Hello,

We place and run small prize machines in cafés, shopping arcades and family restaurants. Our sites keep asking for something two children can play side by side. We'd like you to design a floor-standing mini claw crane for two players, each with their own claw, controls and coin slot. It should look like a little house, with a pitched roof and chimneys. We expect to take 600 a year. It is a mid-priced machine, so cost matters, but it has to survive daily public use.

It must fit in a space 700 mm wide, 600 mm deep and 1.8 m high, controls included, and weigh no more than 70 kg. One person should be able to roll it. It stands indoors against a wall. It must pass the 10-degree slope test and the rest of IEC 60335-2-82. Controls should be 0.8 to 1.0 m above the floor.

Prizes are capsules and small toys up to 70 mm across. Most weigh under 100 g, but the claw must manage 0.2 kg. Each side holds 3 kg of prizes. The claw should cover at least 130 by 150 mm and cross that in under 2 seconds. On a busy day there's a game every 30 seconds on each side.

Players lean on the controls, so allow 200 N there. Nobody should be able to reach the prizes through the prize opening.

Coins go up to 25 mm across and 2 mm thick. Each side's cash must lock separately from its prizes. Refilling, emptying cash and changing settings have to be done from the front. We also want at least 80 litres of lockable storage for spare stock.

Power is 110 or 220 V, 120 W.

Regards,
Operations

# The design

**What the brief comes down to**

The hard cases are a 0.2 kg ball of 70 mm in a warm claw, a tall narrow machine on a 10-degree slope, and a player leaning 200 N on the controls. Position accuracy hardly matters, because the player is the one aiming.

**Two players in one house**

1. *One cabinet with two bays.* Two single machines would each be 350 mm wide. With the centre of mass near 0.8 m, a 10-degree slope needs 0.8 m × tan 10° = 141 mm of support on each side. Castors set 50 mm in from the sides would give only 125 mm. One shared body puts the castors 240 mm either side of centre.

2. *Storage below, play above.* The base holds 578 × 444 × 438 mm = 112 litres below its shoulder. Each control pod slopes from about 0.89 m down towards the player.

3. *Folded sheet throughout.* At 600 a year, laser-cut and folded DC01 needs hardly any dedicated tools. The cabinet is 1.2 mm sheet, welded and powder coated. The castor bars are 6 mm S235, thick enough to tap M6.

**Moving a claw under a low ceiling**

4. *A straight-line gantry in each bay.* A turning boom would still need a trolley sliding along it to cover a rectangle, so it saves no axis. Here a bridge runs front to back on two 6 mm rails, and a trolley runs across it on two 6 mm rods. Hard stops allow 182 × 163 mm. The switches trip 4 to 6 mm before each stop, leaving at least 170 × 151 mm.

5. *A cord hoist.* Only 149 mm lies between the trolley's underside and the ceiling, so a rigid lifting rod with a 135 mm stroke would have just 14 mm left for its guide. The open finger tips hang about 122 mm above the play floor, so 135 mm of drop reaches it.

6. *Friction wheels.* Belts would need pulleys and tensioners on both axes. Acetal wheels with rubber rings simply slip if something jams. The bridge has a 92 mm wheelbase on rails 257 mm apart, so driving one end would let it skew. A cross shaft drives both ends.

7. *One worm gearmotor type for all three axes,* at 150 rpm and 0.1 N·m.

| Axis | Needs | Has |
|---|---|---|
| Bridge, about 2.2 kg loaded | 2.2 × 0.14 / 0.1 s = 3.1 N | tyres slip near 5 N; motor gives 0.1 / 0.009 = 11 N |
| Trolley, about 1.2 kg loaded | 1.2 × 0.14 / 0.1 s = 1.7 N | tyres slip near 3 N |
| Hoist, about 0.5 kg | 4.9 N × 7.75 mm = 0.038 N·m | 0.1 N·m |

Travel speed is about 2.5 rev/s × 2π × 9 mm = 141 mm/s. The worm holds the hoist without power. A bridge rod carrying 8 N at mid-span sags 8 × 239³ / (48 × 210,000 × 63.6) = 0.17 mm.

**An even grip**

8. *A solenoid in the claw closes three fingers.* Flat pole faces would start a whole stroke apart, 12 mm plus the washer. A conical pole entering a cup in the plunger starts with about 2 mm between edges, which evens out the pull. I estimate 8 N warm, against 7.2 N for the worst ball at a friction of 0.3. The tips open to 84 mm.

9. *Duty.* A full grip lasts about 4 s in a 30 s game, or 13%. The coil is rated for 15%, with a 110 °C cut-out.

**Keeping hands out and money in**

10. *The prize flap guards the chute.* It swings inward and rests under a ledge. Fully open, its tip overlaps the ledge by 8 mm, so the way up is shut.

11. *Eight cam locks* secure storage, electrics, prizes, coin mechanisms and cash. The storage door, bay doors and cash drawers also take padlocks. The rear cover is screwed on from inside the bays, so its screws can't be reached from behind.

12. *Pods bolted through the panel.* 200 N at the front edge gives 200 × 180 = 36,000 N·mm. Carried by the two upper screws alone, 78 mm above the pod's lower edge, that is 231 N each, or 26 MPa in an M4. The pod's back is 4 mm steel. Pads behind the panel pass the upper screws' pull to the chute walls.

**Power and moving leads**

13. Each bay has its own 24 V, 3.2 A supply and its own board, so one side can fail without stopping the other. All motors at their current limits, plus coil, lamps and low-voltage rails, take 3.03 A.

14. Sleeved looms hang in loops to the bridge and trolley, tied at both ends. The trolley's loom hangs behind the claw. A coiled lead feeds the coil.

**How it is made**

- Cabinet, base, roof, doors: DC01, laser cut, folded, welded where needed, powder coated.
- Wall ties: 3 mm S235, laser cut, folded, tapped M4, powder coated.
- Gantry brackets: 1.5 and 2 mm DC01, mostly zinc plated.
- Rods, shafts, claw housing, cap and plunger: free-cutting steel, turned.
- Claw hub and collar: milled, with pin holes drilled in a jig.
- Wheels, spool and pulleys: acetal, turned from bar; the quantities don't call for a mould.
- Fences, pod tops and opal windows: laser-cut acrylic; the fences are then bent hot.
- Bought: gearmotors, switches, castors, locks, tempered glass, coin acceptors, joysticks, buttons, supplies.

**Order of assembly**

1. Weld and coat base, cabinet, header and pods. Fit castors and the base door.
2. Fit the side and divider glass in the cabinet, set it on the base by four M6 studs, and tighten the nuts through the base door.
3. Fit lamps, roof, pods, flaps and fences.
4. Build claw, trolley and bridge on the bench, then slide each gantry in from behind and screw it under the ceiling.
5. Hang the front doors and fit the electrics.
6. Screw on the rear cover and the wall ties through the open bay doors, then hang the service door.
7. At the site, roll the machine to its wall and mark the ties' slots, which stand clear beside the cabinet. Take the ties off, fix them to the wall with tamper-proof screws, roll the machine back and screw it to them from inside the bays. Set the castor brakes.

**Check against the brief**

- Size: met, within 700 × 600 × 1800 mm. 634 wide, 552 deep from the pods to the wall, 1595 high. The ties keep the cabinet's back 48 mm off the wall, which leaves room for an angled mains plug.
- Mass, 70 kg: estimated at 60 to 65 kg; to be weighed.
- Rolling: four swivel castors rated at 40 kg each; 71 kg with prizes, at a drag of a tenth, takes a 70 N push; met.
- Control height: met; button and joystick lie between 0.86 and 0.96 m, limits 0.8 and 1.0.
- Claw field: met, at least 151 × 170 mm against 130 × 150.
- Crossing time: 182 / 141 + 0.1 = 1.4 s against 2 s; met by calculation.
- 0.2 kg prize: to be tested. The margin is only about a tenth and depends on friction. If the ball slips, the fingers need rubber tips.
- 3 kg of prizes: the floor behind the chute, taken as a plain strip, sags under 2 mm. Room isn't shown: 30 capsules of 70 mm and 100 g fill 9 litres, 123 mm deep on 0.073 m², so the 54 mm fence must rise by 70 mm. The open claw hangs only 122 mm above the floor, so the gantry must rise and the hoist's drop grow by 70 mm too; at 1665 mm the cabinet would still be within 1800.
- 200 N on the controls: the screws are ample, at 26 MPa against 310 MPa proof stress in class 4.8; flex of the 1.2 mm panel is to be tested.
- Reaching in: shut off with the flap fully open; hooking an arm round a half-open flap is to be tried. If one gets past, the chute needs a second flap.
- Coins, separate cash, front access: met. The slot is 27 × 2.6 mm, each cash drawer has its own lock, and meters and the menu button face the coin door.
- Storage: met, 112 litres against 80.
- 110 or 220 V: met by both supplies. 120 W: met by calculation as an average over a game, which is what a power rating counts; to be measured. A bay peaks at 2.4 A in play, so both give 2 × 2.4 × 24 = 115 W before supply losses, which take brief peaks past 120 W. Even with two motors at 0.25 A throughout and 4 s of full grip, a bay averages 2 × 0.25 + 0.75 × 4 / 30 + 0.46 + 0.32 = 1.38 A. Both take 66 W, or 83 W from the mains if the supplies are 80% efficient.
- Slope and IEC 60335-2-82: to be tested. Front to back, the wheels can swivel to 325 mm apart, so the centre of mass must lie in a band of 325 − 2 × 141 = 43 mm. Work that out first, and move the castors if it doesn't.
- Daily public use: not shown; the life of motors, tyres and cord at a game every 30 s has to be calculated and tested.
- Cost: not costed; the buyer's target price is needed.

About 80 N at the glass would tip the machine if it stood free, so it needs its wall. A wall stops only a backward fall, so two steel ties hold the cabinet to it both ways, 1105 mm above the floor. A child pulling forward on a pod with 300 N, 960 mm up, loads them with 300 × 960 / 1105 = 261 N, even if the machine's own weight is left out. One tie can carry that alone: it bends at 261 × 24 / 63 = 99 MPa, and S235 yields at 235. Its two M4 screws then pull 130 N each on the cabinet's 1.2 mm rear flange, whose flex is to be tested. The tie's foot levers on its two wall screws, which pull 261 × 37 / 13 / 2 = 371 N each, so wall and plugs must be fit for that. The ties have to be undone from inside the bays before the machine is rolled out to its main switch, so its wall plug must stay within reach.

Trade-offs I accept:
- Board repairs mean rolling it out.
- With no encoders, the drop over the chute is ended by time.

Still open: the main switch is at the back, and there is no emergency stop. A rocker behind each coin door cuts that bay's drives; the buyer must say whether sites need a stop outside.

design.py (build123d, millimetres) builds the pieces and their assembly, and ends with product, the parts list, where each made piece names the folder of its shop programs. Its other words: bodies: what moves as one, the first standing still; joins: how the copies of a body hold; joints: a tree, each at 0 in the pose drawn; stops: copies that meet at the end of a range; loops: pins that close a linkage; couples: gears, screws, belts and cables; followers: pushed along until they touch; springs: their two ends; cables: drawn only; order: each copy with the way it comes from, and how far; show: about six seconds of the product at work; carries: the load of its use; yearly: how many are made in a year; spec: the ratings, loads, sizes and flows of such a product; drives: what moves each axis; tools: tool points with their payload. Part 1 of 4:

FILE: design.py
"""Twin mini claw crane in a house-shaped cabinet: two coin-operated gantry robots, each with a cord hoist and a solenoid claw."""

import math
from collections import defaultdict

from build123d import *


# Sheet; a bend has an inside radius of one thickness, unless its own is given
T = 1.2  # cabinet sheet
G = 1.5  # gantry brackets
PLATE_T = 2.0  # end plates and trolley frame
COVER_T = 1.0  # covers and links
LUG_T = 2.0  # lugs, hasps, strips and fingers
BEND = 2 * T
RELIEF = 1.5
CLEAR = {2: 2.4, 3: 3.4, 4: 4.5, 6: 6.6}
CLINCH = {3: (4.2, 6.3, 1.5), 4: (5.4, 7.9, 2)}  # self-clinching nuts: shank, body, height
STANDOFF_D, STANDOFF_HEAD, STANDOFF_HEAD_H = 4.2, 4.28, 1  # self-clinching standoff M3
PLAY, PRESS = 0.06, 0.04  # taken off, or left on, a turned shaft

# Outline, and heights above the floor
HALF_W = 290
BACK, FRONT, BASE_FRONT, DECK_FRONT = 162, -162, -284, -182
BASE_Y = (BACK + BASE_FRONT) / 2
Z_SKIRT, Z_PLINTH, Z_SHOULDER, Z_DECK, Z_WAIST = 64, 91, 529, 624, 640
Z_HEADER, Z_EAVE, Z_APEX, Z_TOP = 1338, 1440, 1547, 1595
Z_FLOOR, Z_CEILING = Z_DECK + T, Z_HEADER - T
BAY_X = HALF_W / 2 - T / 4
BAY_HALF = BAY_X - T / 2

# Base
CASTER_X, CASTER_TURN = 240, -12
CASTER_YS = (-221, 130)
CASTER_PITCH, CASTER_PLATE_T, CASTER_WHEEL, CASTER_TRAIL = (50, 44), 2.5, 46, 13
BAR_W, BAR_T = 66, 6
HANDLE_W, HANDLE_H, HANDLE_RIM, Z_HANDLE = 108, 44, 5, 513
SIDE_HOLE_D, SIDE_HOLE_PITCH, Z_SIDE_HOLES = 8, 85, 161
BASE_DOOR_W, BASE_DOOR_H, BASE_DOOR_GAP = 430, 386, 2
BASE_PIN_X, BASE_PIN_DEPTH = -BASE_DOOR_W / 2 + 14, 8
BASE_LOCK_X, Z_BASE_HASP = 190, 170
ARCH_R, ARCH_Y, ARCH_BAR, ARCH_SPOKE, ARCH_PANE_H, ARCH_TRANSOM = 101, 23, 18, 9, 61, 10
TIER_BOLTS = [(x, y) for x in (-245, 245) for y in (0, 125)]
DECK_OPENING = (440, 250)

# Door furniture
DOOR_DEPTH = 16
LOCK_GRIP = DOOR_DEPTH + T
LOCK_D, LOCK_FLATS, CAM_SQUARE = 19, 16, 6  # standard 19 mm cam lock
PIN_D, PIN_HOLE, PIN_GRIP, WASHER_T = 4, 4.3, 4.8, 0.8  # the grip leaves 0.5 of play on a coated hinge
LUG_W, DOOR_LUG_W, LUG_HOLE = 18, 22, 9
HASP_H, HASP_NOSE, HASP_FOOT, HASP_SLOT = 30, 19, 31, 8
KEEPER_W, KEEPER_H, KEEPER_LAP = 30, 12, 5.5
LOCK_ROOM = 32  # a socket of 30 goes over the lock's nut

# Cabinet; x is measured from the middle of a bay
OPENING_HALF, Z_SILL, Z_LINTEL = 129, 968, 1305
PANEL_LAP, PANEL_FLANGE = 0.3, 14
SIDE_WINDOW_W, SIDE_WINDOW_H, Z_SIDE_WINDOW = 234, 216, 1124
GLASS_T, GLASS_LAP = 4, 7
STRIP_L, STRIP_W, STRIP_PITCH, STRIP_OFFSET = 200, 16, 160, 12
REAR_FLANGE, Z_REAR_SILL, Z_REAR_FLANGE = 20, 690, 1170
COVER_SCREWS = [(x, z) for x in (-HALF_W + 12, -11.5, HALF_W - 12) for z in (960, 1150)]  # their heads lie inside the bays
Z_COVER, COVER_LAP = 906, 12  # the rear cover's lower edge, and how far its top lies behind the ceiling's flange
WALL_GAP, WALL_TIE_T, WALL_TIE_H, WALL_TIE_X, Z_WALL_TIE, WALL_TIE_PITCH = 48, 3, 70, HALF_W - 10, 1105, 50  # the gap leaves room for an angled mains plug
WALL_SCREWS = [(x, z) for x in (-WALL_TIE_X, WALL_TIE_X) for z in (Z_WALL_TIE - WALL_TIE_PITCH / 2, Z_WALL_TIE + WALL_TIE_PITCH / 2)]
SERVICE_W, SERVICE_H, Z_SERVICE, SERVICE_FLANGE, SERVICE_LOCK_X = 560, 232, 798, 12, 255
MIRROR_W, MIRROR_H, MIRROR_T = 240, 226, 2
DOOR_W, DOOR_H, Z_DOOR, DOOR_FLANGE = 268, 362, 1139, 13
WINDOW_W, WINDOW_H = 224, 316
DOOR_PIN_X, DOOR_LOCK_X, DOOR_HASP_X, DOOR_HASP_Y = -DOOR_W / 2 + 6, 117.5, 104, -122
DOOR_SWINGS, BUFFER_X, BUFFER_D, BUFFER_H = (186, 147), -65, 10, 3  # the right door opens with a clear buffer against the left one's staple
COIN_X, COIN_W, COIN_H, Z_COIN, COIN_GAP = -74, 84, 158, 833, 1
COIN_PIN_Y, COIN_LOCK_Y = -COIN_H / 2 + 22, 61
COIN_FLANGE, COIN_STOP_REACH = DOOR_DEPTH - 1, 18
ACCEPTOR_W, ACCEPTOR_H, ACCEPTOR_Y, ACCEPTOR_BOLTS = 64, 124, -14, (48, 106)
ACCEPTOR_BODY = (38, 94, 62)
ACCEPTOR_T, REJECT_AT, REJECT_D, REJECT_H = 4, (-19, 2), 11, 10
CASH_X, CASH_W, CASH_H, Z_CASH, CASH_LOCK_Y, CASH_HASP_X = -63, 106, 76, 696, 17, -29
BOX_X, BOX_W, BOX_H, BOX_L, BOX_BACK, Z_BOX = -76, 72, 68, 120, 45, 660
BOX_TAPER, GUIDE_MOUTH, FLARE_L, FLARE_ANGLE = (30, 15), 24, 10, 25  # lead-ins of the cash drawer
PRIZE_X, PRIZE_W, PRIZE_H, Z_PRIZE = 66, 108, 114, 732
Z_PLAY, PLAY_BACK = 921, 157
CHUTE_X, CHUTE_W, CHUTE_BACK, Z_CHUTE_FLOOR, CHUTE_RIM = 65, 120, -18, 630, 16
BIN_BACK, LEDGE_Y = 12, -37  # the flap pushes a box of 75 or a ball of 90 back into the bin and passes over it
CHUTE_XS = (CHUTE_X - CHUTE_W / 2, CHUTE_X + CHUTE_W / 2)
FENCE_H, FENCE_T = 54, 3
FENCE_SCREWS = (25, 105)
FLAP_Y, Z_FLAP, FLAP_W, FLAP_CURL, FLAP_L = -154, 796, 115, 2.3, 125
Z_LEDGE = Z_FLAP + FLAP_CURL + 2 * T
SENSOR_D, Z_SENSOR = 8, 885
GROMMET_D = 20  # its bore passes a plug of ten ways
RISERS = [(-126, 140), (126, 140)]  # gantry harness and lamp lead through the play floor
SOCKET_Y, Z_SOCKET, SOCKET_PITCH = 146.5, 1203, 30  # the gantry's socket on the left wall
TIE_MOUNTS, MOUNT_H, MOUNT_TUNNEL = [(SOCKET_Y - 5, 1165), (SOCKET_Y + 5, 1060)], 5, 5.5  # of the moving loom and of the risers
CROSSING = (85, 680)  # mains through the divider
HEADER_FEED = (110, 0)  # header lamp's lead through the ceiling
HEADER_LAMP_Y = 60
WAIST_FEED_X, WAIST_LEAD_D = 140, 5
HANGER_X, HANGER_Y = 70, 146  # screws of the rail beams
HEADER_SCREW_Y = 128
INLET_X, Z_INLET, EARTH = -60, 660, (-110, 120)
SERVICE_BOND, FLOOR_BOND, BOND_Y, BOND_ZS = (230, 760), (190, 125), -110, (985, 800)  # earth tabs of the doors
DOOR_BOND_X, COIN_BOND_X, TAB_L = -124, -30, 9
Z_BOND_BIGHT, COIN_BIGHT = 785, (-26, 690)  # slack that lets the service door and a coin door open fully
LAMP_X, LAMP_L, LAMP_W, LAMP_H = 45, 250, 12, 7
WAIST_T = 4

# Electrics tray
TRAY_W, TRAY_H, TRAY_Y, TRAY_FOOT, TRAY_STUD_X = 236, 205, 20, 56, 50
BOARD_W, BOARD_H, BOARD_T, BOARD_EDGE, BOARD_AT, BOARD_LIFT = 120, 100, 1.6, 5, (52, 148), 10
SUPPLY_SIZE, SUPPLY_AT, SUPPLY_PITCH = (99, 97, 30), (-62, 62), 55
SPEAKER_AT, SPEAKER_PITCH = (62, 50), 42
ROCKER_AT, MENU_AT, TILT_AT = (-95, 187), (-62, 187), (-24, 150)
METERS_AT = [(-80, 157), (-80, 127)]
TRAY_FEED_AT = (-45, 128)

# Control pod
POD_X, POD_W, POD_D, POD_H, POD_R, POD_SLOPE, Z_POD = 51, 160, 180, 93, 20, 9, 798
POD_BACK_T, POD_DECK_T, POD_FEED, POD_FEED_D, POD_BOLT_ZS = 4, 2, (-60, 20), GROMMET_D, (44, 78)
PAD_W, PAD_H, PAD_T = 14, 30, 3
POD_BOLTS = [(x - POD_X, z) for x in (CHUTE_XS[0] - PAD_W / 2, CHUTE_XS[1] - T - PAD_W / 2) for z in POD_BOLT_ZS]  # beside the chute's walls
POD_TOP_T = 3
POD_SCREWS = [(x, y) for x in (-POD_W / 2 + 11, POD_W / 2 - 11) for y in (-20, -154)]
BUTTON_AT, BUTTON_D, BUTTON_BARREL, BUTTON_TRAVEL = (-25, -122), 84, 24, 3
STICK_AT, STICK_SCREWS, STICK_PIVOT, KNOB_D, KNOB_Z = (46, -112), (44, 54), -14, 35, 64
DISPLAY_AT, DISPLAY_SCREWS, DISPLAY_WINDOW, DISPLAY_DROP = (-5, -42), (75, 31), (66, 18), 12

# Header and roof
EAVE_Y, FASCIA, STEP_RUN, STEP_RISE, STEPS = 184, 12, 36, 18, 4
ROOF_HALF, BARGE_H, BARGE_FLANGE = 317, 25, 14
HEADER_FLANGE = 27
OVAL_W, OVAL_H, Z_OVAL, OVAL_BAR = 152, 130, 1427, 5
DIFFUSER_T = 2
CHIMNEY_X, CHIMNEY_Y, STACK, CAP_TOP, CAP_RIM, CAP_H = 193, -39, 70, 74, 112, 26
CHIMNEY_SCREWS = [(x, STACK / 2 - 15) for x in (-18, 18)]
Z_RIDGE = Z_EAVE + FASCIA + STEPS * STEP_RISE

# Gantry: the origin lies on the cord, level with the bridge rods
HOME_X, HOME_Y, Z_RODS = 64, -89, 1242
BRIDGE_TRAVEL, HOIST_TRAVEL = 174, 135
OVERRUN = 8  # a long lever trips after 3 +/- 1 and lies flat at 9.2; bridge and trolley stop within 3.8 more, before the hard stop
LEVER_TRAVEL = 4  # the hoist's short levers trip after 2.8 +/- 0.8
ROD_D, ROD_YS, RAIL_Z = 6, (-14, 45), 26
WHEEL_D, WHEEL_ROOT, WHEEL_W, GROOVE_W = 24, 18, 9, 6.4
TYRE_ROOT, TYRE_CORD = 14, 2.5  # a drive wheel rides on two rings of 12 x 2.5, stretched by a sixth
AXLE_Z = (WHEEL_ROOT + ROD_D) / 2
PLATE_XS, PLATE_YS, PLATE_FOOT, PLATE_TOPS = (-125, 114), (-56, 68), -14, (78, 54)
RAIL_OFFSET = 9
RAIL_XS = (PLATE_XS[0] - RAIL_OFFSET, PLATE_XS[1] + RAIL_OFFSET)
RAIL_HALF = -(HOME_Y + PLATE_YS[0] - OVERRUN)
SHAFT_Y, STUB_Y, KEEPER_YS, BUSH_D = -38, 54, (-10, 28), 8
LIFT_GAP, DRIVE_PIN_D = 0.8, 2
KEEPER_Z = RAIL_Z - ROD_D / 2 - LIFT_GAP - STANDOFF_D / 2
BEAM_Z, BEAM_FLANGE, BEAM_EAR = 54, 18, 9
COUPLING_D, COUPLING_L = 14, 22
GEARBOX_W, GEARBOX_T, GEARBOX_ENDS, MOTOR_D, MOTOR_END = 32, 26, (-31, 15), 24.4, -62  # JGY-370 worm gearmotor
MOTOR_HOLES = [(x, y) for x in (-9, 9) for y in (9, -24)]
SHAFT_D, SHAFT_ENDS, BOSS_D, BOSS_H = 6, (31, 16), 10, 3.7  # shaft ends to order, with cross holes and clip grooves
SWITCH_L, SWITCH_H, SWITCH_T = 20, 10, 6.4  # subminiature lever microswitch
SHORT_TIP, LONG_TIP = (12, 4.5), (33, 9.5)  # the free ends of its two levers
SWITCH_ROOT, SWITCH_SWING, SEMS_T = -SWITCH_L / 2 + 1, 11, 1
SWITCH_HOLES = [(x, -7.1) for x in (-4.75, 4.75)]
CLIPS = {3.2: (7, 0.6), 4: (9, 0.7)}  # DIN 6799: outside, thickness

# Trolley
FRAME_XS, FRAME_YS, FRAME_ZS, FRAME_WING = (-33, 41), (8, 38), (-54, 48), -6
FRAME_BACK = FRAME_YS[0] + PLATE_T
DRIVE_X, SPOOL_X = -14, 22
SPOOL_D, SPOOL_CORE, SPOOL_W, SPOOL_Y, CORD_D = 22, 14, 10.2, 0.4, 1.5
SPOOL_HUB_D, SPOOL_HUB_L = 10, 4.4  # it keeps the idle wheel off the cord's knot
COVER_YS, COVER_TOP = (-19, 23, 50), -ROD_D / 2 - LIFT_GAP
COVER_SCREW_YS, COVER_SCREW_Z = (18, 31), -30
PULLEY_D, PULLEY_ROOT, PULLEY_YS = 12, 8, (-3.8, 3.8)
PULLEY_R = (PULLEY_ROOT + CORD_D) / 2
ARM_PIVOT, ARM_Y, ARM_W, ARM_SWING = (-9, -20), 4, 8, 9
ARM_TAIL, ARM_STOP, ARM_PULLEY, ARM_NOSE, ARM_FOOT = -13, 14, 24, 44, 9
GUARD_R = PULLEY_D / 2 + 1  # less than the cord lies between a pulley and its guard
SPRING_POST_Z, ARM_SPRING_D, ARM_SPRING_Y = 4, 5.5, 3.4
BRACKET_W, BRACKET_H, SLEEVE_D, STRIKER_LIFT, STRIKER_FLANGE = 11, 14, 5, LEVER_TRAVEL, 15
STRIKER_SPRING_D, STRIKER_SPRING_L, STRIKER_DISC = 7, 15, 14
TERMINAL_AT, TERMINAL_PITCH, FRAME_FEED, FRAME_FEED_D = (4, -31), 10, (4, 38), 10
CLAW_Z = -71

# Claw: the origin is the top of its cap
HOUSING_D, HOUSING_BORE, HOUSING_L, HOUSING_FLOOR = 30, 27.5, 54, 3
CAP_T, SPIGOT_L, POLE_L, CAP_SCREW_Z, LEAD_Z = 6, 7, 17, -9.5, -16
CORE_D, STEM_D, STEM_L, STROKE, SHIM_T = 14, 12, 17, 12, 1
CONE_DS, CONE_L, CONE_GAP = (8.5, 12), 12, 0.4  # the pole's cone enters a cup in the plunger, which evens the pull over the stroke
SPRING_BORE, SPRING_SEATS, CLAW_SPRING_D = 5.5, (3, 10), 5
COLLAR_D, COLLAR_H, COLLAR_Z, LUG_R = 38, 8, -26, 23
HUB_H, HUB_R, HUB_NOSE, FORK_W, FORK_SLOT, FORK_ROOT = 8, 8, 11.5, 6.2, 2.2, 3.9
FINGER_ARM, FINGER_ANGLE, FINGER_BELLY, FINGER_TIP = 21, 30, (40, -17), (34, -50)  # the tips close 22 degrees under the middle of a ball of 70
FINGER_TURNS, LEAD_TURN = (10, 130, 250), 190
RIVET_D, EYE_D, LINK_W, LINK_GAP = 2, 6.4, 6, 2.4
GUIDE_D, GUIDE_FLANGE = 14, 20  # flanged plain bush 12 x 14 x 4
Z_COIL = -CAP_T - HOUSING_L + HOUSING_FLOOR
Z_SEAT = Z_COIL + SHIM_T
Z_POLE = -CAP_T - SPIGOT_L - POLE_L
Z_CORE = Z_POLE - STROKE - SHIM_T
HUB_Z = Z_SEAT - STEM_L - HUB_H / 2
KNEE = Vector(FINGER_ARM, 0).rotate(Axis.Z, FINGER_ANGLE)
LINK_RUN = Vector(HUB_R + KNEE.X - LUG_R, HUB_Z + KNEE.Y - COLLAR_Z)

CUT = Mode.SUBTRACT
X, Y, Z = Vector(1, 0, 0), Vector(0, 1, 0), Vector(0, 0, 1)


# ---------------------------------------------------------------- features


def across(axis, value):
    """The sketch plane square to an axis: (y, z) for x, (x, z) for y, (x, y) for z."""
    return {"x": Plane.YZ.offset(value), "y": Plane.XZ.offset(-value), "z": Plane.XY.offset(value)}[axis]


def prism(shape, axis, start, end, mode=Mode.ADD):
    """Extrudes a flat sketch from one station on an axis to another."""
    extrude(across(axis, start) * shape, amount=abs(end - start), dir={"x": X, "y": Y, "z": Z}[axis] * math.copysign(1, end - start), mode=mode)


def block(xs, ys, zs, mode=Mode.ADD):
    with Locations((min(xs), min(ys), min(zs))):
        Box(*(max(s) - min(s) for s in (xs, ys, zs)), align=Align.MIN, mode=mode)


def rounds(axis, start, end, d, centres=((0, 0),), mode=Mode.ADD):
    with BuildSketch() as sketch:
        with Locations(*centres):
            Circle(d / 2)
    prism(sketch.sketch, axis, start, end, mode)


def holes(axis, start, end, d, centres=((0, 0),)):
    rounds(axis, start, end, d, centres, CUT)


def pads(axis, start, end, w, h, centres=((0, 0),), r=0, mode=Mode.ADD):
    with BuildSketch() as sketch:
        with Locations(*centres):
            RectangleRounded(w, h, r) if r else Rectangle(w, h)
    prism(sketch.sketch, axis, start, end, mode)


def windows(axis, start, end, w, h, centres=((0, 0),), r=0):
    pads(axis, start, end, w, h, centres, r, CUT)


def turned(*profile, mode=Mode.ADD):
    """Revolves a profile of (diameter, z) about the z axis."""
    with BuildSketch(Plane.XZ) as sketch:
        Polygon(*[(d / 2, z) for d, z in profile], align=None)
    revolve(sketch.sketch, Axis.Z, mode=mode)


def section(points, t=T, radii=None):
    """The section of a bent sheet: points run along the face that lies outside the first bend; radii are inside radii."""
    points = [Vector(*p) for p in points]
    ways = [(b - a).normalized() for a, b in zip(points, points[1:])]
    side = math.copysign(1, ways[0].cross(ways[1]).Z)
    normals = [Z.cross(w) * side for w in ways]
    skins = []
    for depth in (0, t):
        edges, last = [], points[0] + normals[0] * depth
        for k, corner in enumerate(points[1:-1]):
            a, b = normals[k], normals[k + 1]
            r = radii[k] if radii else t
            reach = r + t if ways[k].cross(ways[k + 1]).Z * side > 0 else -r
            centre = corner + (a + b) * (reach / (1 + a.dot(b)))
            arc = [centre - n * (reach - depth) for n in (a, (a + b).normalized(), b)]
            edges += [Edge.make_line(last, arc[0]), Edge.make_three_point_arc(*arc)]
            last = arc[2]
        skins += [*edges, Edge.make_line(last, points[-1] + normals[-1] * depth)]
    ends = [Edge.make_line(p, p + n * t) for p, n in ((points[0], normals[0]), (points[-1], normals[-1]))]
    return Face(Wire(skins + ends))


def fold(axis, start, end, points, t=T, radii=None):
    """A bent strip whose bends run along the axis."""
    prism(section(points, t, radii), axis, start, end)


def pan(w, h, left=0, right=0, bottom=0, top=0, t=T, way=-1, closed=True):
    """A sheet with its outer face on z = 0 and flanges of the given depths; closed: left and right lap the corners."""
    k, gap = 2 * t, t + 0.2
    xs, ys = (-w / 2 + k * bool(left), w / 2 - k * bool(right)), (-h / 2 + k * bool(bottom), h / 2 - k * bool(top))
    block(xs, ys, (0, way * t))
    for side, depth in ((-1, left), (1, right)):
        if depth:
            fold("y", *ys, [(side * (w / 2 - 2 * k), 0), (side * w / 2, 0), (side * w / 2, way * depth)], t)
            ends = [s * (h / 2 - gap * bool(d) * (not closed)) for s, d in ((-1, bottom), (1, top))]
            block((side * w / 2, side * (w / 2 - t)), ends, (way * k, way * depth))
    for side, depth in ((-1, bottom), (1, top)):
        if depth:
            fold("x", *xs, [(side * (h / 2 - 2 * k), 0), (side * h / 2, 0), (side * h / 2, way * depth)], t)
            ends = [s * (w / 2 - gap * bool(d)) for s, d in ((-1, left), (1, right))]
            block(ends, (side * h / 2, side * (h / 2 - t)), (way * k, way * depth))


def grid(centre, pitch):
    return [(centre[0] + i * pitch[0] / 2, centre[1] + j * pitch[1] / 2) for i in (-1, 1) for j in (-1, 1)]


def lock_section(play=0.0):
    """The barrel of a 19 mm cam lock, with flats 16 apart."""
    with BuildSketch() as sketch:
        Circle((LOCK_D + play) / 2)
        Rectangle(LOCK_FLATS + play, 2 * LOCK_D, mode=Mode.INTERSECT)
    return sketch.sketch


def lock_hole(x, y):
    prism(Pos(x, y) * lock_section(0.3), "z", -T, 0, CUT)


def hasp_slot(x, y):
    windows("z", -T, 0, HASP_SLOT, HASP_H + 3, [(x, y)], 1)


def spot(x, y, z, axis=Z, x_dir=None):
    """A place whose own z points along the axis."""
    return Plane((x, y, z), x_dir=x_dir or (Y if abs(axis.X) > 0.9 else X), z_dir=axis).location


def on_front(x, z, out=0.0):
    """A place on the cabinet's face: own x to the right, y up, z toward the player."""
    return spot(x, FRONT - out, z, -Y)


FLIP = Rot(180, 0, 0)


# ---------------------------------------------------------------- base

Z_BASE_DOOR = Z_PLINTH + WASHER_T + BASE_DOOR_H / 2
Z_BASE_LINTEL = Z_BASE_DOOR + BASE_DOOR_H / 2 + 1.8
BASE_PIN_Y = BASE_FRONT + BASE_PIN_DEPTH
PLINTH_L = BACK - BEND - BASE_FRONT
PLINTH_Y = BASE_FRONT + PLINTH_L / 2


def make_plinth():
    with BuildPart() as part:
        pan(2 * (HALF_W - T), PLINTH_L, *[Z_PLINTH - Z_SKIRT] * 4)
        holes("z", -T, 0, PIN_HOLE, [(BASE_PIN_X, BASE_PIN_Y - PLINTH_Y)])
    return part.part


def make_caster_bar():
    """Welded between the plinth's front and rear flanges."""
    with BuildPart() as part:
        pads("z", 0, BAR_T, BAR_W, PLINTH_L - 2 * T)
        holes("z", 0, BAR_T, 6, [p for y in CASTER_YS for p in grid((0, y - PLINTH_Y), CASTER_PITCH)])  # tapped M6
    return part.part


def make_base_shell():
    """Both sides and the back of the storage base, in one sheet."""
    with BuildPart() as part:
        fold("z", Z_SKIRT, Z_DECK, [(-HALF_W, BASE_FRONT), (-HALF_W, BACK), (HALF_W, BACK), (HALF_W, BASE_FRONT)])
        with BuildSketch(Plane.YZ):
            Polygon((BASE_FRONT, Z_SHOULDER), (DECK_FRONT, Z_DECK), (BASE_FRONT, Z_DECK), align=None)
            with Locations((BASE_Y, Z_HANDLE)):
                Rectangle(HANDLE_W - 2 * HANDLE_RIM + 0.4, HANDLE_H - 2 * HANDLE_RIM + 0.4)
            with Locations((BASE_Y + 5, Z_SIDE_HOLES)), GridLocations(SIDE_HOLE_PITCH, 0, 3, 1):
                Circle(SIDE_HOLE_D / 2)
        extrude(amount=HALF_W, both=True, mode=CUT)
    return part.part


def make_base_front():
    """Door frame, shoulder and deck in one sheet; the frame's returns carry the hinge and take the lock's cam."""
    w, jamb, deep = HALF_W - T, BASE_DOOR_W / 2 + BASE_DOOR_GAP, BASE_FRONT + LOCK_GRIP
    skin = (BASE_FRONT, BASE_FRONT + T)
    with BuildPart() as part:
        fold("x", -w, w, [(BASE_FRONT, Z_PLINTH), (BASE_FRONT, Z_SHOULDER), (DECK_FRONT, Z_DECK), (BACK - T - 1.4, Z_DECK)])
        block((-jamb - BEND, jamb + BEND), skin, (Z_PLINTH, Z_BASE_LINTEL + BEND), CUT)
        fold("x", -jamb, jamb, [(BASE_FRONT, Z_BASE_LINTEL + 10), (BASE_FRONT, Z_BASE_LINTEL), (deep, Z_BASE_LINTEL)])
        for side in (-1, 1):
            fold("z", Z_PLINTH, Z_BASE_LINTEL - LOCK_GRIP, [(side * (jamb + 10), BASE_FRONT), (side * jamb, BASE_FRONT), (side * jamb, deep)])
            block((side * jamb, side * (jamb + BEND)), skin, (Z_BASE_LINTEL - LOCK_GRIP + RELIEF, Z_BASE_LINTEL - RELIEF))
        holes("z", Z_BASE_LINTEL, Z_BASE_LINTEL + T, PIN_HOLE, [(BASE_PIN_X, BASE_PIN_Y)])
        holes("z", Z_DECK - T, Z_DECK, CLEAR[6], TIER_BOLTS)
        windows("z", Z_DECK - T, Z_DECK, *DECK_OPENING, r=10)
    return part.part


def make_base_door():
    with BuildPart() as part:
        pan(BASE_DOOR_W, BASE_DOOR_H, DOOR_DEPTH, LOCK_GRIP, DOOR_DEPTH, DOOR_DEPTH)
        with BuildSketch():
            with Locations((0, ARCH_Y)):
                Circle(ARCH_R)
                with Locations((0, 6)):
                    Rectangle(3 * ARCH_R, 2 * ARCH_R, align=(Align.CENTER, Align.MAX), mode=CUT)
                with PolarLocations(0, 3, 45, 135):
                    Rectangle(2 * ARCH_R, ARCH_SPOKE, align=(Align.MIN, Align.CENTER), mode=CUT)
            with Locations((0, ARCH_Y - 1.5 * ARCH_TRANSOM - ARCH_PANE_H)), GridLocations(ARCH_R + ARCH_BAR / 2, ARCH_PANE_H + ARCH_TRANSOM, 2, 2):
                Rectangle(ARCH_R - ARCH_BAR / 2, ARCH_PANE_H)
        extrude(amount=-T, mode=CUT)
        holes("y", -BASE_DOOR_H / 2, BASE_DOOR_H / 2, PIN_HOLE, [(BASE_PIN_X, -BASE_PIN_DEPTH)])
        lock_hole(BASE_LOCK_X, 0)
        hasp_slot(BASE_LOCK_X, Z_BASE_HASP - Z_BASE_DOOR)
    return part.part


def make_door_window():
    """Opal sheet behind the arched window of the base door."""
    r, drop = ARCH_R + 12, 2 * (ARCH_PANE_H + ARCH_TRANSOM) + 12
    with BuildPart() as part:
        with BuildSketch():
            Circle(r)
            Rectangle(2 * r, drop, align=(Align.CENTER, Align.MAX))
        extrude(amount=DIFFUSER_T)
    return part.part


def staple(reach):
    """Padlock staple: the foot lies on z = 0 behind the frame, the eye stands out through the door."""
    tip = reach + HASP_NOSE
    with BuildPart() as part:
        fold("y", -HASP_H / 2, HASP_H / 2, [(-LUG_T / 2, tip), (-LUG_T / 2, -LUG_T), (HASP_FOOT, -LUG_T)], LUG_T)
        fillet(part.edges().filter_by(Axis.X).group_by(Axis.Z)[-1], 12)
        holes("x", -LUG_T, LUG_T, 9, [(0, tip - 9)])
    return part.part


def make_door_staple():
    return staple(LOCK_GRIP)


def make_drawer_staple():
    return staple(T)


# ---------------------------------------------------------------- cabinet

REAR = BACK - T
INNER_FRONT = FRONT + T
HANGERS = [p for bay in (-BAY_X, BAY_X) for p in grid((bay, 0), (2 * HANGER_X, 2 * HANGER_Y))]
HEADER_SCREWS = grid((0, 0), (2 * BAY_X, 2 * HEADER_SCREW_Y))
TRAY_STUDS = [(bay + x, TRAY_Y + TRAY_FOOT - 10) for bay in (-BAY_X, BAY_X) for x in (-TRAY_STUD_X, TRAY_STUD_X)]
INLET_CUT = (47.4, 27.4)  # snap-in IEC 60320 C14 module


def side_window(start, end):
    windows("x", start, end, SIDE_WINDOW_W, SIDE_WINDOW_H, [(0, Z_SIDE_WINDOW)], 5)


JAMB_X = BAY_X + OPENING_HALF


def cabinet_side(side):
    """Its front return is a door jamb; its rear flange ends below the gantry, which goes in from behind."""
    wall, lip = side * HALF_W, side * (HALF_W - REAR_FLANGE)
    with BuildPart() as part:
        fold("z", Z_DECK, Z_HEADER, [(wall, REAR - 4), (wall, FRONT), (side * JAMB_X, FRONT)])
        fold("z", Z_REAR_SILL + RELIEF, Z_REAR_FLANGE, [(wall, REAR - 10), (wall, REAR), (lip, REAR)])
        for zs in ((Z_DECK, Z_REAR_SILL), (Z_REAR_FLANGE + RELIEF, Z_HEADER)):
            block((wall, wall - side * T), (REAR - 4, REAR), zs)
        side_window(0, wall)
        holes("y", REAR - T, REAR, CLEAR[4], [p for p in COVER_SCREWS + WALL_SCREWS if side * p[0] > side * lip])
    return part.part


def make_left_side():
    return cabinet_side(-1)


def make_right_side():
    return cabinet_side(1)


def make_cabinet_front():
    """Lintel, mullion and sill, welded flush between the jambs."""
    with BuildPart() as part:
        block((-JAMB_X, JAMB_X), (FRONT, INNER_FRONT), (Z_DECK, Z_HEADER))
        windows("y", FRONT, INNER_FRONT, 2 * OPENING_HALF, Z_LINTEL - Z_WAIST, [(x, (Z_LINTEL + Z_WAIST) / 2) for x in (-BAY_X, BAY_X)])
        holes("y", FRONT, INNER_FRONT, WAIST_LEAD_D + 0.5, [(WAIST_FEED_X, (Z_DECK + Z_WAIST) / 2)])
    return part.part


CEILING_BACK = BACK + 0.3 + T
CEILING_Y = (INNER_FRONT + CEILING_BACK) / 2


def make_ceiling():
    """Its rear flange laps the top of the rear cover from outside."""
    centred = lambda points: [(x, y - CEILING_Y) for x, y in points]
    with BuildPart() as part:
        pan(2 * (HALF_W - T), CEILING_BACK - INNER_FRONT, 14, 14, 14, REAR_FLANGE, closed=False)
        block((-HALF_W, HALF_W), (REAR - 0.3 - CEILING_Y, BACK + 0.2 - CEILING_Y), (-REAR_FLANGE, COVER_LAP - REAR_FLANGE + 2), CUT)
        holes("z", -T, 0, CLINCH[4][0], centred(HANGERS))
        holes("z", -T, 0, CLEAR[4], centred(HEADER_SCREWS))
        holes("z", -T, 0, GROMMET_D, centred([(HEADER_FEED[0] - BAY_X, HEADER_FEED[1])]))
    return part.part


def make_cabinet_floor():
    """Its tall rear flange is the sill that carries the mains inlet."""
    with BuildPart() as part:
        pan(2 * (HALF_W - T), 2 * BACK, 14, 14, 0, Z_REAR_SILL - Z_DECK, way=1, closed=False)
        block((-HALF_W, HALF_W), (FRONT, INNER_FRONT + 1.4), (0, 14), CUT)
        holes("z", 0, T, 6, TIER_BOLTS)
        holes("z", 0, T, 4, [*TRAY_STUDS, EARTH])
        windows("y", REAR, BACK, *INLET_CUT, [(INLET_X, Z_INLET - Z_DECK)])
    return part.part


def make_divider():
    with BuildPart() as part:
        block((-T / 2, T / 2), (INNER_FRONT, REAR - 4), (Z_FLOOR, Z_CEILING))
        fold("z", Z_REAR_SILL + RELIEF, Z_REAR_FLANGE, [(T / 2, REAR - 10), (T / 2, REAR), (-REAR_FLANGE, REAR)])
        block((-T, T), (INNER_FRONT, INNER_FRONT + 3), (Z_CEILING - 14, Z_CEILING), CUT)
        side_window(-T, T)
        holes("y", REAR - T, REAR, CLEAR[4], [p for p in COVER_SCREWS if abs(p[0]) < REAR_FLANGE])
        holes("x", -T, T, GROMMET_D, [CROSSING])
    return part.part


def make_front_panel():
    """The player's panel of one bay, whose bends lie against the jambs; y is the height above the floor."""
    w = OPENING_HALF + PANEL_LAP
    with BuildPart() as part:
        fold("y", Z_WAIST, Z_SILL, [(-w, -PANEL_FLANGE), (-w, 0), (w, 0), (w, -PANEL_FLANGE)])
        windows("z", -T, 0, COIN_W + 2 * COIN_GAP, COIN_H + 3 * COIN_GAP, [(COIN_X, Z_COIN - COIN_GAP / 2)], 1)
        windows("z", -T, 0, CASH_W + 2 * COIN_GAP, CASH_H + 2 * COIN_GAP, [(CASH_X, Z_CASH)], 1)
        windows("z", -T, 0, PRIZE_W, PRIZE_H, [(PRIZE_X, Z_PRIZE)], 8)
        holes("z", -T, 0, CLEAR[4], [(POD_X + x, Z_POD + z) for x, z in POD_BOLTS])
        holes("z", -T, 0, POD_FEED_D, [(POD_X + POD_FEED[0], Z_POD + POD_FEED[1])])
    return part.part


def make_play_floor():
    front = INNER_FRONT + 1.4
    with BuildPart() as part:
        pan(2 * BAY_HALF, 2 * PLAY_BACK, 14, 14, 0, 14, closed=False)
        block((-OPENING_HALF + 3, OPENING_HALF - 3), (front, -PLAY_BACK), (-T, 0))
        for side in (-1, 1):
            block((side * (OPENING_HALF - 3), side * BAY_HALF), (front, FRONT + PANEL_FLANGE + 1), (-14, 0), CUT)
        block((CHUTE_X - CHUTE_W / 2, CHUTE_X + CHUTE_W / 2), (FRONT, CHUTE_BACK), (-T, 0), CUT)
        block((CHUTE_X, OPENING_HALF), (FRONT, FRONT + PANEL_FLANGE + 1), (-T, 0), CUT)
        holes("z", -T, 0, GROMMET_D, RISERS)
    return part.part


CHUTE_ZS = (Z_CHUTE_FLOOR - 4, Z_PLAY + CHUTE_RIM)


def chute_holes():
    holes("x", *CHUTE_XS, PIN_HOLE, [(FLAP_Y, Z_FLAP)])
    holes("x", *CHUTE_XS, SENSOR_D, [(HOME_Y, Z_SENSOR)])


def make_chute_side():
    skin = (CHUTE_XS[1] - T, CHUTE_XS[1])
    with BuildPart() as part:
        block(skin, (INNER_FRONT, CHUTE_BACK - T), CHUTE_ZS)
        block(skin, (INNER_FRONT, BIN_BACK + 2), (CHUTE_ZS[0], Z_LEDGE))
        chute_holes()
    return part.part


def make_chute():
    """Left wall, and the back above the bin; the large holes let a driver reach the pod's screws."""
    left, right = CHUTE_XS
    with BuildPart() as part:
        fold("z", Z_LEDGE + RELIEF, CHUTE_ZS[1], [(left, INNER_FRONT), (left, CHUTE_BACK), (right, CHUTE_BACK)])
        block((left, left + T), (INNER_FRONT, CHUTE_BACK - BEND - 1), CHUTE_ZS)
        block((left, left + T), (INNER_FRONT, BIN_BACK + 2), (CHUTE_ZS[0], Z_LEDGE))
        chute_holes()
        holes("y", CHUTE_BACK - T, CHUTE_BACK, CLINCH[3][0], [(x, Z_PLAY + CHUTE_RIM / 2) for x in FENCE_SCREWS])
        holes("y", CHUTE_BACK - T, CHUTE_BACK, 11, [(POD_X + x, Z_POD + z) for x, z in POD_BOLTS if x > 0])
    return part.part


def make_chute_floor():
    """Floor, back and roof of the prize bin: its lip stops the shut flap, and its ledge the open one, over the whole width."""
    w, lip, top = CHUTE_W / 2 - T, FLAP_Y + FLAP_CURL - T, Z_LEDGE - Z_CHUTE_FLOOR
    with BuildPart() as part:
        fold("x", -w, w, [(lip, Z_PRIZE - PRIZE_H / 2 - Z_CHUTE_FLOOR), (lip, 0), (BIN_BACK, 0), (BIN_BACK, top), (LEDGE_Y, top)])
    return part.part


def make_fence():
    """Acrylic, bent hot over a form."""
    left = CHUTE_X - CHUTE_W / 2 - FENCE_T
    with BuildPart() as part:
        fold("z", 0, FENCE_H, [(left, INNER_FRONT + 3), (left, CHUTE_BACK + FENCE_T), (CHUTE_X + CHUTE_W / 2, CHUTE_BACK + FENCE_T)], FENCE_T, [FENCE_T])
        holes("y", CHUTE_BACK, CHUTE_BACK + FENCE_T, CLEAR[3], [(x, CHUTE_RIM / 2 - 0.5) for x in FENCE_SCREWS])
    return part.part


def make_flap():
    """Sheet steel; its top edge is curled three quarters round the rod."""
    r = FLAP_CURL + T
    with BuildPart() as part:
        with BuildSketch(Plane.YZ):
            Circle(r)
            Circle(FLAP_CURL, mode=CUT)
            Rectangle(r, r, align=(Align.MIN, Align.MAX), mode=CUT)
            with Locations((FLAP_CURL, 0)):
                Rectangle(T, FLAP_L, align=(Align.MIN, Align.MAX))
        extrude(amount=FLAP_W / 2, both=True)
    return part.part


def groove_end(d, groove, z, way):
    """Profile points of a shaft end with an E-clip groove that begins at z."""
    w = CLIPS[groove][1] + 0.05
    return [(d, z), (groove, z), (groove, z + way * w), (d, z + way * w), (d, z + way * (w + 0.7)), (d - 0.6, z + way * (w + 1)), (0, z + way * (w + 1))]


FLAP_CLIPS = (CHUTE_W / 2 - T - 0.2, CHUTE_W / 2 + 0.2)


def make_flap_rod():
    """It goes in through the coin door; a clip on each side of the chute's left wall holds it, and its far end only rests in the right wall."""
    (inner, outer), end, w = FLAP_CLIPS, -CHUTE_W / 2 - 2, CLIPS[3.2][1] + 0.05
    with BuildPart() as part:
        turned((0, end), (PIN_D - 0.6, end), (PIN_D, end + 0.3), *groove_end(PIN_D, 3.2, outer, 1))
        turned((3.2, inner - w), (PIN_D, inner - w), (PIN_D, inner), (3.2, inner), mode=CUT)
    return part.part


def make_door_lug():
    """Carries the pin of a bay door or the service door; its foot is welded to the cabinet's face."""
    with BuildPart() as part:
        fold("x", -DOOR_LUG_W / 2, DOOR_LUG_W / 2, [(LUG_HOLE - DOOR_DEPTH, 0), (LUG_HOLE, 0), (LUG_HOLE, 13)], LUG_T, [1.6])
        holes("z", 0, LUG_T, PIN_HOLE)
    return part.part


COIN_PIN_DEPTH = T + DOOR_DEPTH - LUG_HOLE
COIN_STOP = (COIN_FLANGE - COIN_PIN_DEPTH + STANDOFF_D / 2, -COIN_STOP_REACH)


def make_coin_lug():
    """The tail of the coin door's flange swings up against a post in it, and the open door stays level."""
    with BuildPart() as part:
        block((-LUG_W / 2, COIN_STOP[0] + 6), (COIN_STOP[1] - 7, DOOR_DEPTH - LUG_HOLE), (0, LUG_T))
        holes("z", 0, LUG_T, PIN_HOLE)
        holes("z", 0, LUG_T, STANDOFF_D, [COIN_STOP])
    return part.part


def make_keeper():
    """Behind the panel: the door shuts on its face, and the lock's cam turns in behind its shelf."""
    with BuildPart() as part:
        fold("x", -KEEPER_W / 2, KEEPER_W / 2, [(KEEPER_H, 0), (0, 0), (0, -DOOR_DEPTH)])
    return part.part


def make_drawer_guide():
    """A flared tab on each wall leads the cash box in."""
    w, low, rear, mouth = BOX_W / 2 + 0.5 + T, Z_BOX - T, INNER_FRONT + BOX_L + 8, INNER_FRONT + GUIDE_MOUTH
    flare = Vector(0, -FLARE_L).rotate(Axis.Z, FLARE_ANGLE)
    with BuildPart() as part:
        fold("x", -w + BEND + RELIEF, w - BEND - RELIEF, [(INNER_FRONT, low - 15), (INNER_FRONT, Z_BOX), (rear, Z_BOX), (rear, Z_FLOOR)])
        lip, top, root = w - 10, Z_BOX + BOX_H + 0.6 + T, mouth - RELIEF
        fold("y", mouth, rear - 8, [(-lip, top), (-w, top), (-w, low), (w, low), (w, top), (lip, top)])
        for side in (-1, 1):
            fold("z", low + 10, top - 10, [(side * (w - T), mouth + 5), (side * (w - T), root), (side * (w - T + flare.X), root + flare.Y)])
    return part.part


def make_drawer_front():
    with BuildPart() as part:
        pads("z", -T, 0, CASH_W, CASH_H, r=1)
        lock_hole(COIN_X - CASH_X, CASH_LOCK_Y)
        hasp_slot(CASH_HASP_X - CASH_X, 0)
    return part.part


def make_cash_box():
    """Its sides taper at the back, to slip under the guide's lips."""
    run, fall = BOX_TAPER
    with BuildPart() as part:
        pan(BOX_W, BOX_L, BOX_H, BOX_H, 0, BOX_BACK, way=1)
        with BuildSketch(Plane.YZ):
            Polygon((BOX_L / 2 - run, BOX_H), (BOX_L / 2, BOX_H - fall), (BOX_L / 2, BOX_H), align=None)
        extrude(amount=BOX_W / 2, both=True, mode=CUT)
    return part.part


def make_coin_door():
    with BuildPart() as part:
        pan(COIN_W, COIN_H, COIN_FLANGE, COIN_FLANGE)
        windows("z", -T, 0, ACCEPTOR_BODY[0] + 1, ACCEPTOR_BODY[1] + 1, [(0, ACCEPTOR_Y)], 1)
        holes("z", -T, 0, CLEAR[4], grid((0, ACCEPTOR_Y), ACCEPTOR_BOLTS))
        holes("x", -COIN_W / 2, COIN_W / 2, PIN_HOLE, [(COIN_PIN_Y, -COIN_PIN_DEPTH)])
        lock_hole(0, COIN_LOCK_Y)
    return part.part


DOOR_BUSHES = grid((0, 0), (STRIP_PITCH, WINDOW_H + 2 * STRIP_OFFSET))


def make_bay_door():
    """The deeper right flange shuts on the jamb; two tongues in the window carry lock and hasp."""
    with BuildPart() as part:
        pan(DOOR_W, DOOR_H, DOOR_FLANGE, DOOR_DEPTH, DOOR_FLANGE, DOOR_FLANGE)
        with BuildSketch():
            RectangleRounded(WINDOW_W, WINDOW_H, 10)
            with Locations((DOOR_LOCK_X, 0)):
                Circle(LOCK_ROOM / 2 + 1, mode=CUT)
            with Locations((WINDOW_W / 2, DOOR_HASP_Y)):
                RectangleRounded(40, HASP_H + 10, 5, mode=CUT)
        extrude(amount=-T, mode=CUT)
        holes("y", -DOOR_H / 2, DOOR_H / 2, PIN_HOLE, [(DOOR_PIN_X, LUG_HOLE - DOOR_DEPTH)])
        lock_hole(DOOR_LOCK_X, 0)
        hasp_slot(DOOR_HASP_X, DOOR_HASP_Y)
    return part.part


def make_pane_strip():
    with BuildPart() as part:
        pads("z", 0, LUG_T, STRIP_L, STRIP_W, [(0, -3)], 2)
        holes("z", 0, LUG_T, CLEAR[3], [(x, 0) for x in (-STRIP_PITCH / 2, STRIP_PITCH / 2)])
    return part.part


def make_rear_cover():
    """The back wall of both bays, screwed from inside them; y is the height above the floor."""
    with BuildPart() as part:
        block((-HALF_W, HALF_W), (Z_COVER, Z_HEADER - REAR_FLANGE + COVER_LAP), (0, T))
        holes("z", 0, T, CLINCH[4][0], [(-x, z) for x, z in COVER_SCREWS])
        holes("z", 0, T, CLEAR[4], [(-x, z) for x, z in WALL_SCREWS])
    return part.part


def make_wall_tie():
    """Stays on the wall when the machine is rolled out; z = 0 lies on the rear cover, and the slots for the wall screws stand beside the cabinet."""
    foot = WALL_GAP - WALL_TIE_T
    with BuildPart() as part:
        fold("y", -WALL_TIE_H / 2, WALL_TIE_H / 2, [(-9, 0), (14, 0), (14, foot), (37, foot)], WALL_TIE_T)
        holes("z", 0, WALL_TIE_T, 4, [(0, s * WALL_TIE_PITCH / 2) for s in (-1, 1)])  # tapped M4
        windows("z", foot, WALL_GAP, 6, 14, [(24, s * 18) for s in (-1, 1)], 2.5)
    return part.part


SERVICE_FACE = REAR + DOOR_DEPTH
SERVICE_PIN_X, SERVICE_PIN_Y = SERVICE_W / 2 - 6, BACK + LUG_HOLE


def make_service_door():
    """Locks the electrics in, with vents behind the supplies and speakers; its deeper flange shuts on the sill and the rear cover."""
    with BuildPart() as part:
        pan(SERVICE_W, SERVICE_H, SERVICE_FLANGE, SERVICE_FACE - BACK, SERVICE_FLANGE, SERVICE_FLANGE)
        with BuildSketch():
            with Locations(*grid((0, 0), (2 * BAY_X, 130))), GridLocations(70, 12, 2, 3):
                SlotOverall(56, 4)
        extrude(amount=-T, mode=CUT)
        holes("y", -SERVICE_H / 2, SERVICE_H / 2, PIN_HOLE, [(-SERVICE_PIN_X, SERVICE_PIN_Y - SERVICE_FACE)])
        lock_hole(SERVICE_LOCK_X, 0)
    return part.part


BOARD_HOLES = [(i * (BOARD_W / 2 - BOARD_EDGE), j * (BOARD_H / 2 - BOARD_EDGE)) for i in (-1, 0, 1) for j in (-1, 1)]
SUPPLY_HOLES = [(SUPPLY_AT[0] + x, SUPPLY_AT[1]) for x in (-SUPPLY_PITCH / 2, SUPPLY_PITCH / 2)]
TILT_HOLES = [(TILT_AT[0], TILT_AT[1] + z) for z in (-20, 20)]
SPEAKER_HOLES = grid(SPEAKER_AT, (SPEAKER_PITCH, SPEAKER_PITCH))[::3]
METER_CUT, ROCKER_CUT, MENU_D = (36.4, 20.4), (19.2, 12.9), 16


def make_tray():
    """Service controls face the coin door; board, supply and speaker face the service door."""
    with BuildPart() as part:
        fold("x", -TRAY_W / 2, TRAY_W / 2, [(0, TRAY_H), (0, 0), (TRAY_FOOT, 0)])
        holes("z", 0, T, CLEAR[4], [(x, TRAY_FOOT - 10) for x in (-TRAY_STUD_X, TRAY_STUD_X)])
        holes("y", 0, T, STANDOFF_D, [(BOARD_AT[0] + x, BOARD_AT[1] + z) for x, z in BOARD_HOLES])
        holes("y", 0, T, CLEAR[3], SUPPLY_HOLES + TILT_HOLES)
        holes("y", 0, T, CLINCH[3][0], SPEAKER_HOLES)
        holes("y", 0, T, MENU_D, [MENU_AT])
        holes("y", 0, T, GROMMET_D, [TRAY_FEED_AT])
        windows("y", 0, T, *ROCKER_CUT, [ROCKER_AT])
        windows("y", 0, T, *METER_CUT, METERS_AT)
        holes("y", 0, T, 5, [SPEAKER_AT, *(Vector(*SPEAKER_AT) + Vector(11, 0).rotate(Axis.Z, a) for a in range(0, 360, 60))])
    return part.part


def make_main_board():
    with BuildPart() as part:
        pads("z", 0, BOARD_T, BOARD_W, BOARD_H)
        holes("z", 0, BOARD_T, 3.2, BOARD_HOLES)
    return part.part


# ---------------------------------------------------------------- control pod

POD_DECK = Pos(0, 0, POD_H) * Rot(POD_SLOPE, 0, 0)
POD_LENGTH = POD_D / math.cos(math.radians(POD_SLOPE))
STICK_HOLES, DISPLAY_HOLES = grid(STICK_AT, STICK_SCREWS), grid(DISPLAY_AT, DISPLAY_SCREWS)


def pod_outline(inset, rear, length):
    with BuildSketch() as sketch:
        with Locations((0, -rear)):
            Rectangle(POD_W - 2 * inset, length - inset - rear, align=(Align.CENTER, Align.MAX))
        fillet(sketch.vertices().group_by(Axis.Y)[0], POD_R - inset)
        fillet(sketch.vertices().group_by(Axis.Y)[-1], 2)
    return sketch.sketch


def make_pod_wall():
    w = POD_W / 2
    with BuildPart() as part:
        fold("z", 0, POD_H, [(-w, 0), (-w, -POD_D), (w, -POD_D), (w, 0)], radii=[POD_R - T] * 2)
        split(bisect_by=Plane(POD_DECK).offset(-0.5), keep=Keep.BOTTOM)
    return part.part


def make_pod_back():
    """Takes the weight of a player who leans on the pod into the four screws."""
    with BuildPart() as part:
        block((-POD_W / 2 + T, POD_W / 2 - T), (0, POD_H - 4), (0, POD_BACK_T))
        holes("z", 0, POD_BACK_T, 4, POD_BOLTS)  # tapped M4
        holes("z", 0, POD_BACK_T, POD_FEED_D, [POD_FEED])
    return part.part


def make_pod_pad():
    """Behind the panel: it hands the pull of an upper screw on to the chute's wall."""
    with BuildPart() as part:
        pads("z", 0, PAD_T, PAD_W, PAD_H)
        holes("z", 0, PAD_T, CLEAR[4])
    return part.part


def make_pod_floor():
    with BuildPart() as part:
        extrude(pod_outline(T + 0.1, POD_BACK_T + 0.1, POD_D), amount=T)
    return part.part


def make_pod_tab():
    inset = POD_W / 2 - T - POD_SCREWS[-1][0]
    with BuildPart() as part:
        fold("y", -LUG_W / 2, LUG_W / 2, [(-6, 0), (inset, 0), (inset, -14)], LUG_T, [1.6])
        holes("z", -LUG_T, 0, CLINCH[3][0])
    return part.part

def make_pod_deck():
    with BuildPart() as part:
        extrude(pod_outline(T + 0.7, T + 0.7, POD_LENGTH), amount=-POD_DECK_T)
        holes("z", -POD_DECK_T, 0, CLEAR[3], POD_SCREWS)
        holes("z", -POD_DECK_T, 0, STANDOFF_D, STICK_HOLES + DISPLAY_HOLES)
        holes("z", -POD_DECK_T, 0, BUTTON_BARREL + 0.5, [BUTTON_AT])
        holes("z", -POD_DECK_T, 0, 18, [STICK_AT])
        windows("z", -POD_DECK_T, 0, *DISPLAY_WINDOW, [DISPLAY_AT], 1)
    return part.part


def make_pod_top():
    with BuildPart() as part:
        extrude(pod_outline(0, 0.8, POD_LENGTH), amount=POD_TOP_T)
        holes("z", 0, POD_TOP_T, CLEAR[3], POD_SCREWS)
        holes("z", 0, POD_TOP_T, BUTTON_BARREL + 0.5, [BUTTON_AT])
        holes("z", 0, POD_TOP_T, 18, [STICK_AT])
    return part.part


# ---------------------------------------------------------------- header and roof

STAIR = [(-EAVE_Y + (k + run) * STEP_RUN, Z_EAVE + FASCIA + k * STEP_RISE) for k in range(STEPS + 1) for run in (0, 1)][:-1]


def make_header_half():
    """One long wall and one gable; the gable's top follows the steps of the roof."""
    under = [(y + T + 0.3, z - T) for y, z in STAIR[1:]]
    wall_top = under[0][1]
    with BuildPart() as part:
        fold("z", Z_HEADER + BEND, wall_top, [(HALF_W - T, FRONT), (-HALF_W, FRONT), (-HALF_W, BACK)])
        fold("x", -HALF_W + BEND, HALF_W - T, [(FRONT, Z_HEADER + 10), (FRONT, Z_HEADER), (FRONT + HEADER_FLANGE, Z_HEADER)])
        block((-HALF_W, -HALF_W + T), (FRONT + BEND, BACK), (Z_HEADER, Z_HEADER + BEND))
        with BuildSketch(across("x", -HALF_W)) as gable:
            Polygon(*[(-y, z) for y, z in under], *under[::-1], align=None)
            fillet([v for row in gable.vertices().group_by(Axis.Y)[1:] for v in (row.sort_by(Axis.X)[0], row.sort_by(Axis.X)[-1])], 2)
        extrude(amount=T, dir=X)
        with BuildSketch(across("x", -HALF_W)):
            with Locations((0, Z_OVAL)):
                Ellipse(OVAL_W / 2, OVAL_H / 2)
                Rectangle(OVAL_BAR, OVAL_H + 2, mode=CUT)
                Rectangle(OVAL_W + 2, OVAL_BAR, mode=CUT)
        extrude(amount=T, dir=X, mode=CUT)
        screws = [p for p in HEADER_SCREWS if p[1] < 0]
        pads("z", Z_HEADER, Z_HEADER + T, 30, 24, screws, 3)
        holes("z", Z_HEADER, Z_HEADER + T, CLINCH[4][0], screws)
        holes("z", Z_HEADER, Z_HEADER + T, CLINCH[4][1] + 3, [p for p in HANGERS if p[1] < 0])
    return part.part


def make_gable_window():
    with BuildPart() as part:
        pads("z", 0, DIFFUSER_T, OVAL_W + 16, OVAL_H + 14, r=45)
    return part.part


def make_roof_front():
    """The front slope and the flat of the ridge."""
    w = ROOF_HALF - T
    with BuildPart() as part:
        fold("x", -w, w, [(-EAVE_Y, Z_EAVE), *STAIR, (-STAIR[-1][0] - 12, Z_RIDGE)])
        holes("z", Z_RIDGE - T, Z_RIDGE, CLEAR[4], [(c + x, CHIMNEY_Y + y) for c in (-CHIMNEY_X, CHIMNEY_X) for x, y in CHIMNEY_SCREWS])
    return part.part


def make_roof_back():
    w = ROOF_HALF - T
    with BuildPart() as part:
        fold("x", -w, w, [(EAVE_Y, Z_EAVE), *[(-y, z) for y, z in STAIR], (-STAIR[-1][0] - 12, Z_RIDGE)])
    return part.part


def make_barge_board():
    """Chevron on x = 0 with its apex at the origin; its flanges lap the ends of the steps, and close the soffit up to the gable."""
    pitch = math.atan2(STEP_RISE, STEP_RUN)
    reach, edge = EAVE_Y + 2, BEND / math.cos(pitch)
    fall, foot = reach * math.tan(pitch), Z_APEX - Z_EAVE
    half = [(reach, -fall - edge), (reach, -foot), ((foot - BARGE_H + edge) / math.tan(pitch), -foot)]
    with BuildPart() as part:
        with BuildSketch(Plane.YZ):
            Polygon((0, edge - BARGE_H), *half[::-1], (0, -edge), *[(-y, z) for y, z in half], align=None)
        extrude(amount=T, dir=X)
        for side in (-1, 1):
            down = Vector(0, side * math.cos(pitch), -math.sin(pitch))
            start = BEND * math.tan(pitch) + 0.3
            plane = Plane(down * start, x_dir=X, z_dir=down * -side)
            extrude(plane * section([(0, -2 * BEND), (0, 0), (BARGE_FLANGE, 0)]), amount=reach / math.cos(pitch) - start, dir=down)
            start = (ROOF_HALF - HALF_W) * math.tan(pitch) + 2
            plane = Plane(down * start - Z * BARGE_H, x_dir=X, z_dir=down * -side)
            extrude(plane * section([(0, 2 * BEND), (0, 0), (ROOF_HALF - HALF_W - 0.3, 0)]), amount=half[2][0] / math.cos(pitch) - start - 3, dir=down)
    return part.part


def make_chimney_stack():
    """Front and sides, notched over the top step; z = 0 is the ridge."""
    s = STACK / 2
    with BuildPart() as part:
        fold("z", -STEP_RISE, Z_TOP - T - Z_RIDGE, [(-s, s), (-s, -s), (s, -s), (s, s)])
        block((-s, s), (STAIR[-1][0] - CHIMNEY_Y - 1, s), (-STEP_RISE, 0), CUT)
    return part.part


def make_chimney_back():
    s = STACK / 2
    with BuildPart() as part:
        fold("x", -s + T, s - T, [(s, Z_TOP - T - Z_RIDGE), (s, 0), (s - 26, 0)])
        holes("z", 0, T, CLINCH[4][0], CHIMNEY_SCREWS)
    return part.part


def make_chimney_cap():
    """Four mitred skirts round a flat top."""
    top, rim = CAP_TOP / 2, CAP_RIM / 2
    slope = math.atan2(CAP_H, rim - top)
    setback, length = BEND * math.tan(slope / 2), math.hypot(CAP_H, rim - top)
    flat = top - setback
    with BuildPart() as part:
        block((-flat, flat), (-flat, flat), (-T, 0))
        for turn in range(0, 360, 90):
            out, along = X.rotate(Axis.Z, turn), Y.rotate(Axis.Z, turn)
            down = out * math.cos(slope) - Z * math.sin(slope)
            stub = section([(flat - 2, 0), (top, 0), (top + 3 * math.cos(slope), -3 * math.sin(slope))])
            extrude(Plane((0, 0, 0), x_dir=out, z_dir=-along) * stub, amount=flat - 1, both=True)
            half = [(top + s * math.cos(slope) - T * math.sin(slope) - 0.2, s) for s in (setback + 1, length)]
            with BuildSketch(Plane(out * top, x_dir=along, z_dir=along.cross(down))):
                Polygon(*half, *[(-w, s) for w, s in half[::-1]], align=None)
            extrude(amount=T, dir=along.cross(down))
    return part.part


# ---------------------------------------------------------------- rails and bridge

GANTRY_X = sum(RAIL_XS) / 2
RAIL_SPAN = RAIL_XS[1] - RAIL_XS[0]
BRIDGE_AXLE_Z = RAIL_Z + AXLE_Z
ROD_HALF = (PLATE_XS[1] - PLATE_XS[0]) / 2
CLIP_SEAT = SHAFT_ENDS[1] - 2.2
COUPLING_X = PLATE_XS[0] + GEARBOX_T + SHAFT_ENDS[0]
CROSS_SHAFT_L = RAIL_XS[1] + WHEEL_W / 2 + 1 - COUPLING_X - 0.5
STUB_SHOULDER = RAIL_OFFSET - PLATE_T - WHEEL_W / 2 - 0.3
PLATE_FLANGE = 12
JUNCTION_AT, LOOM_YS = (-4, 10), (61, 7)  # terminal strip and both looms on the left end plate
LOOM_DS = (7, 8)  # sleeves of the trolley's 11 cores and the bridge's 15
LOOM_SLOT, LOOM_SLOT_Z, LOOM_SLANT = (13, 14), 3, 40  # the trolley's loom slants down through the plate and hangs behind the claw
LOOM_X = 28  # where it enters the trolley
JUNCTION_HOLES = [(JUNCTION_AT[0] + s * TERMINAL_PITCH / 2, JUNCTION_AT[1]) for s in (-1, 1)]
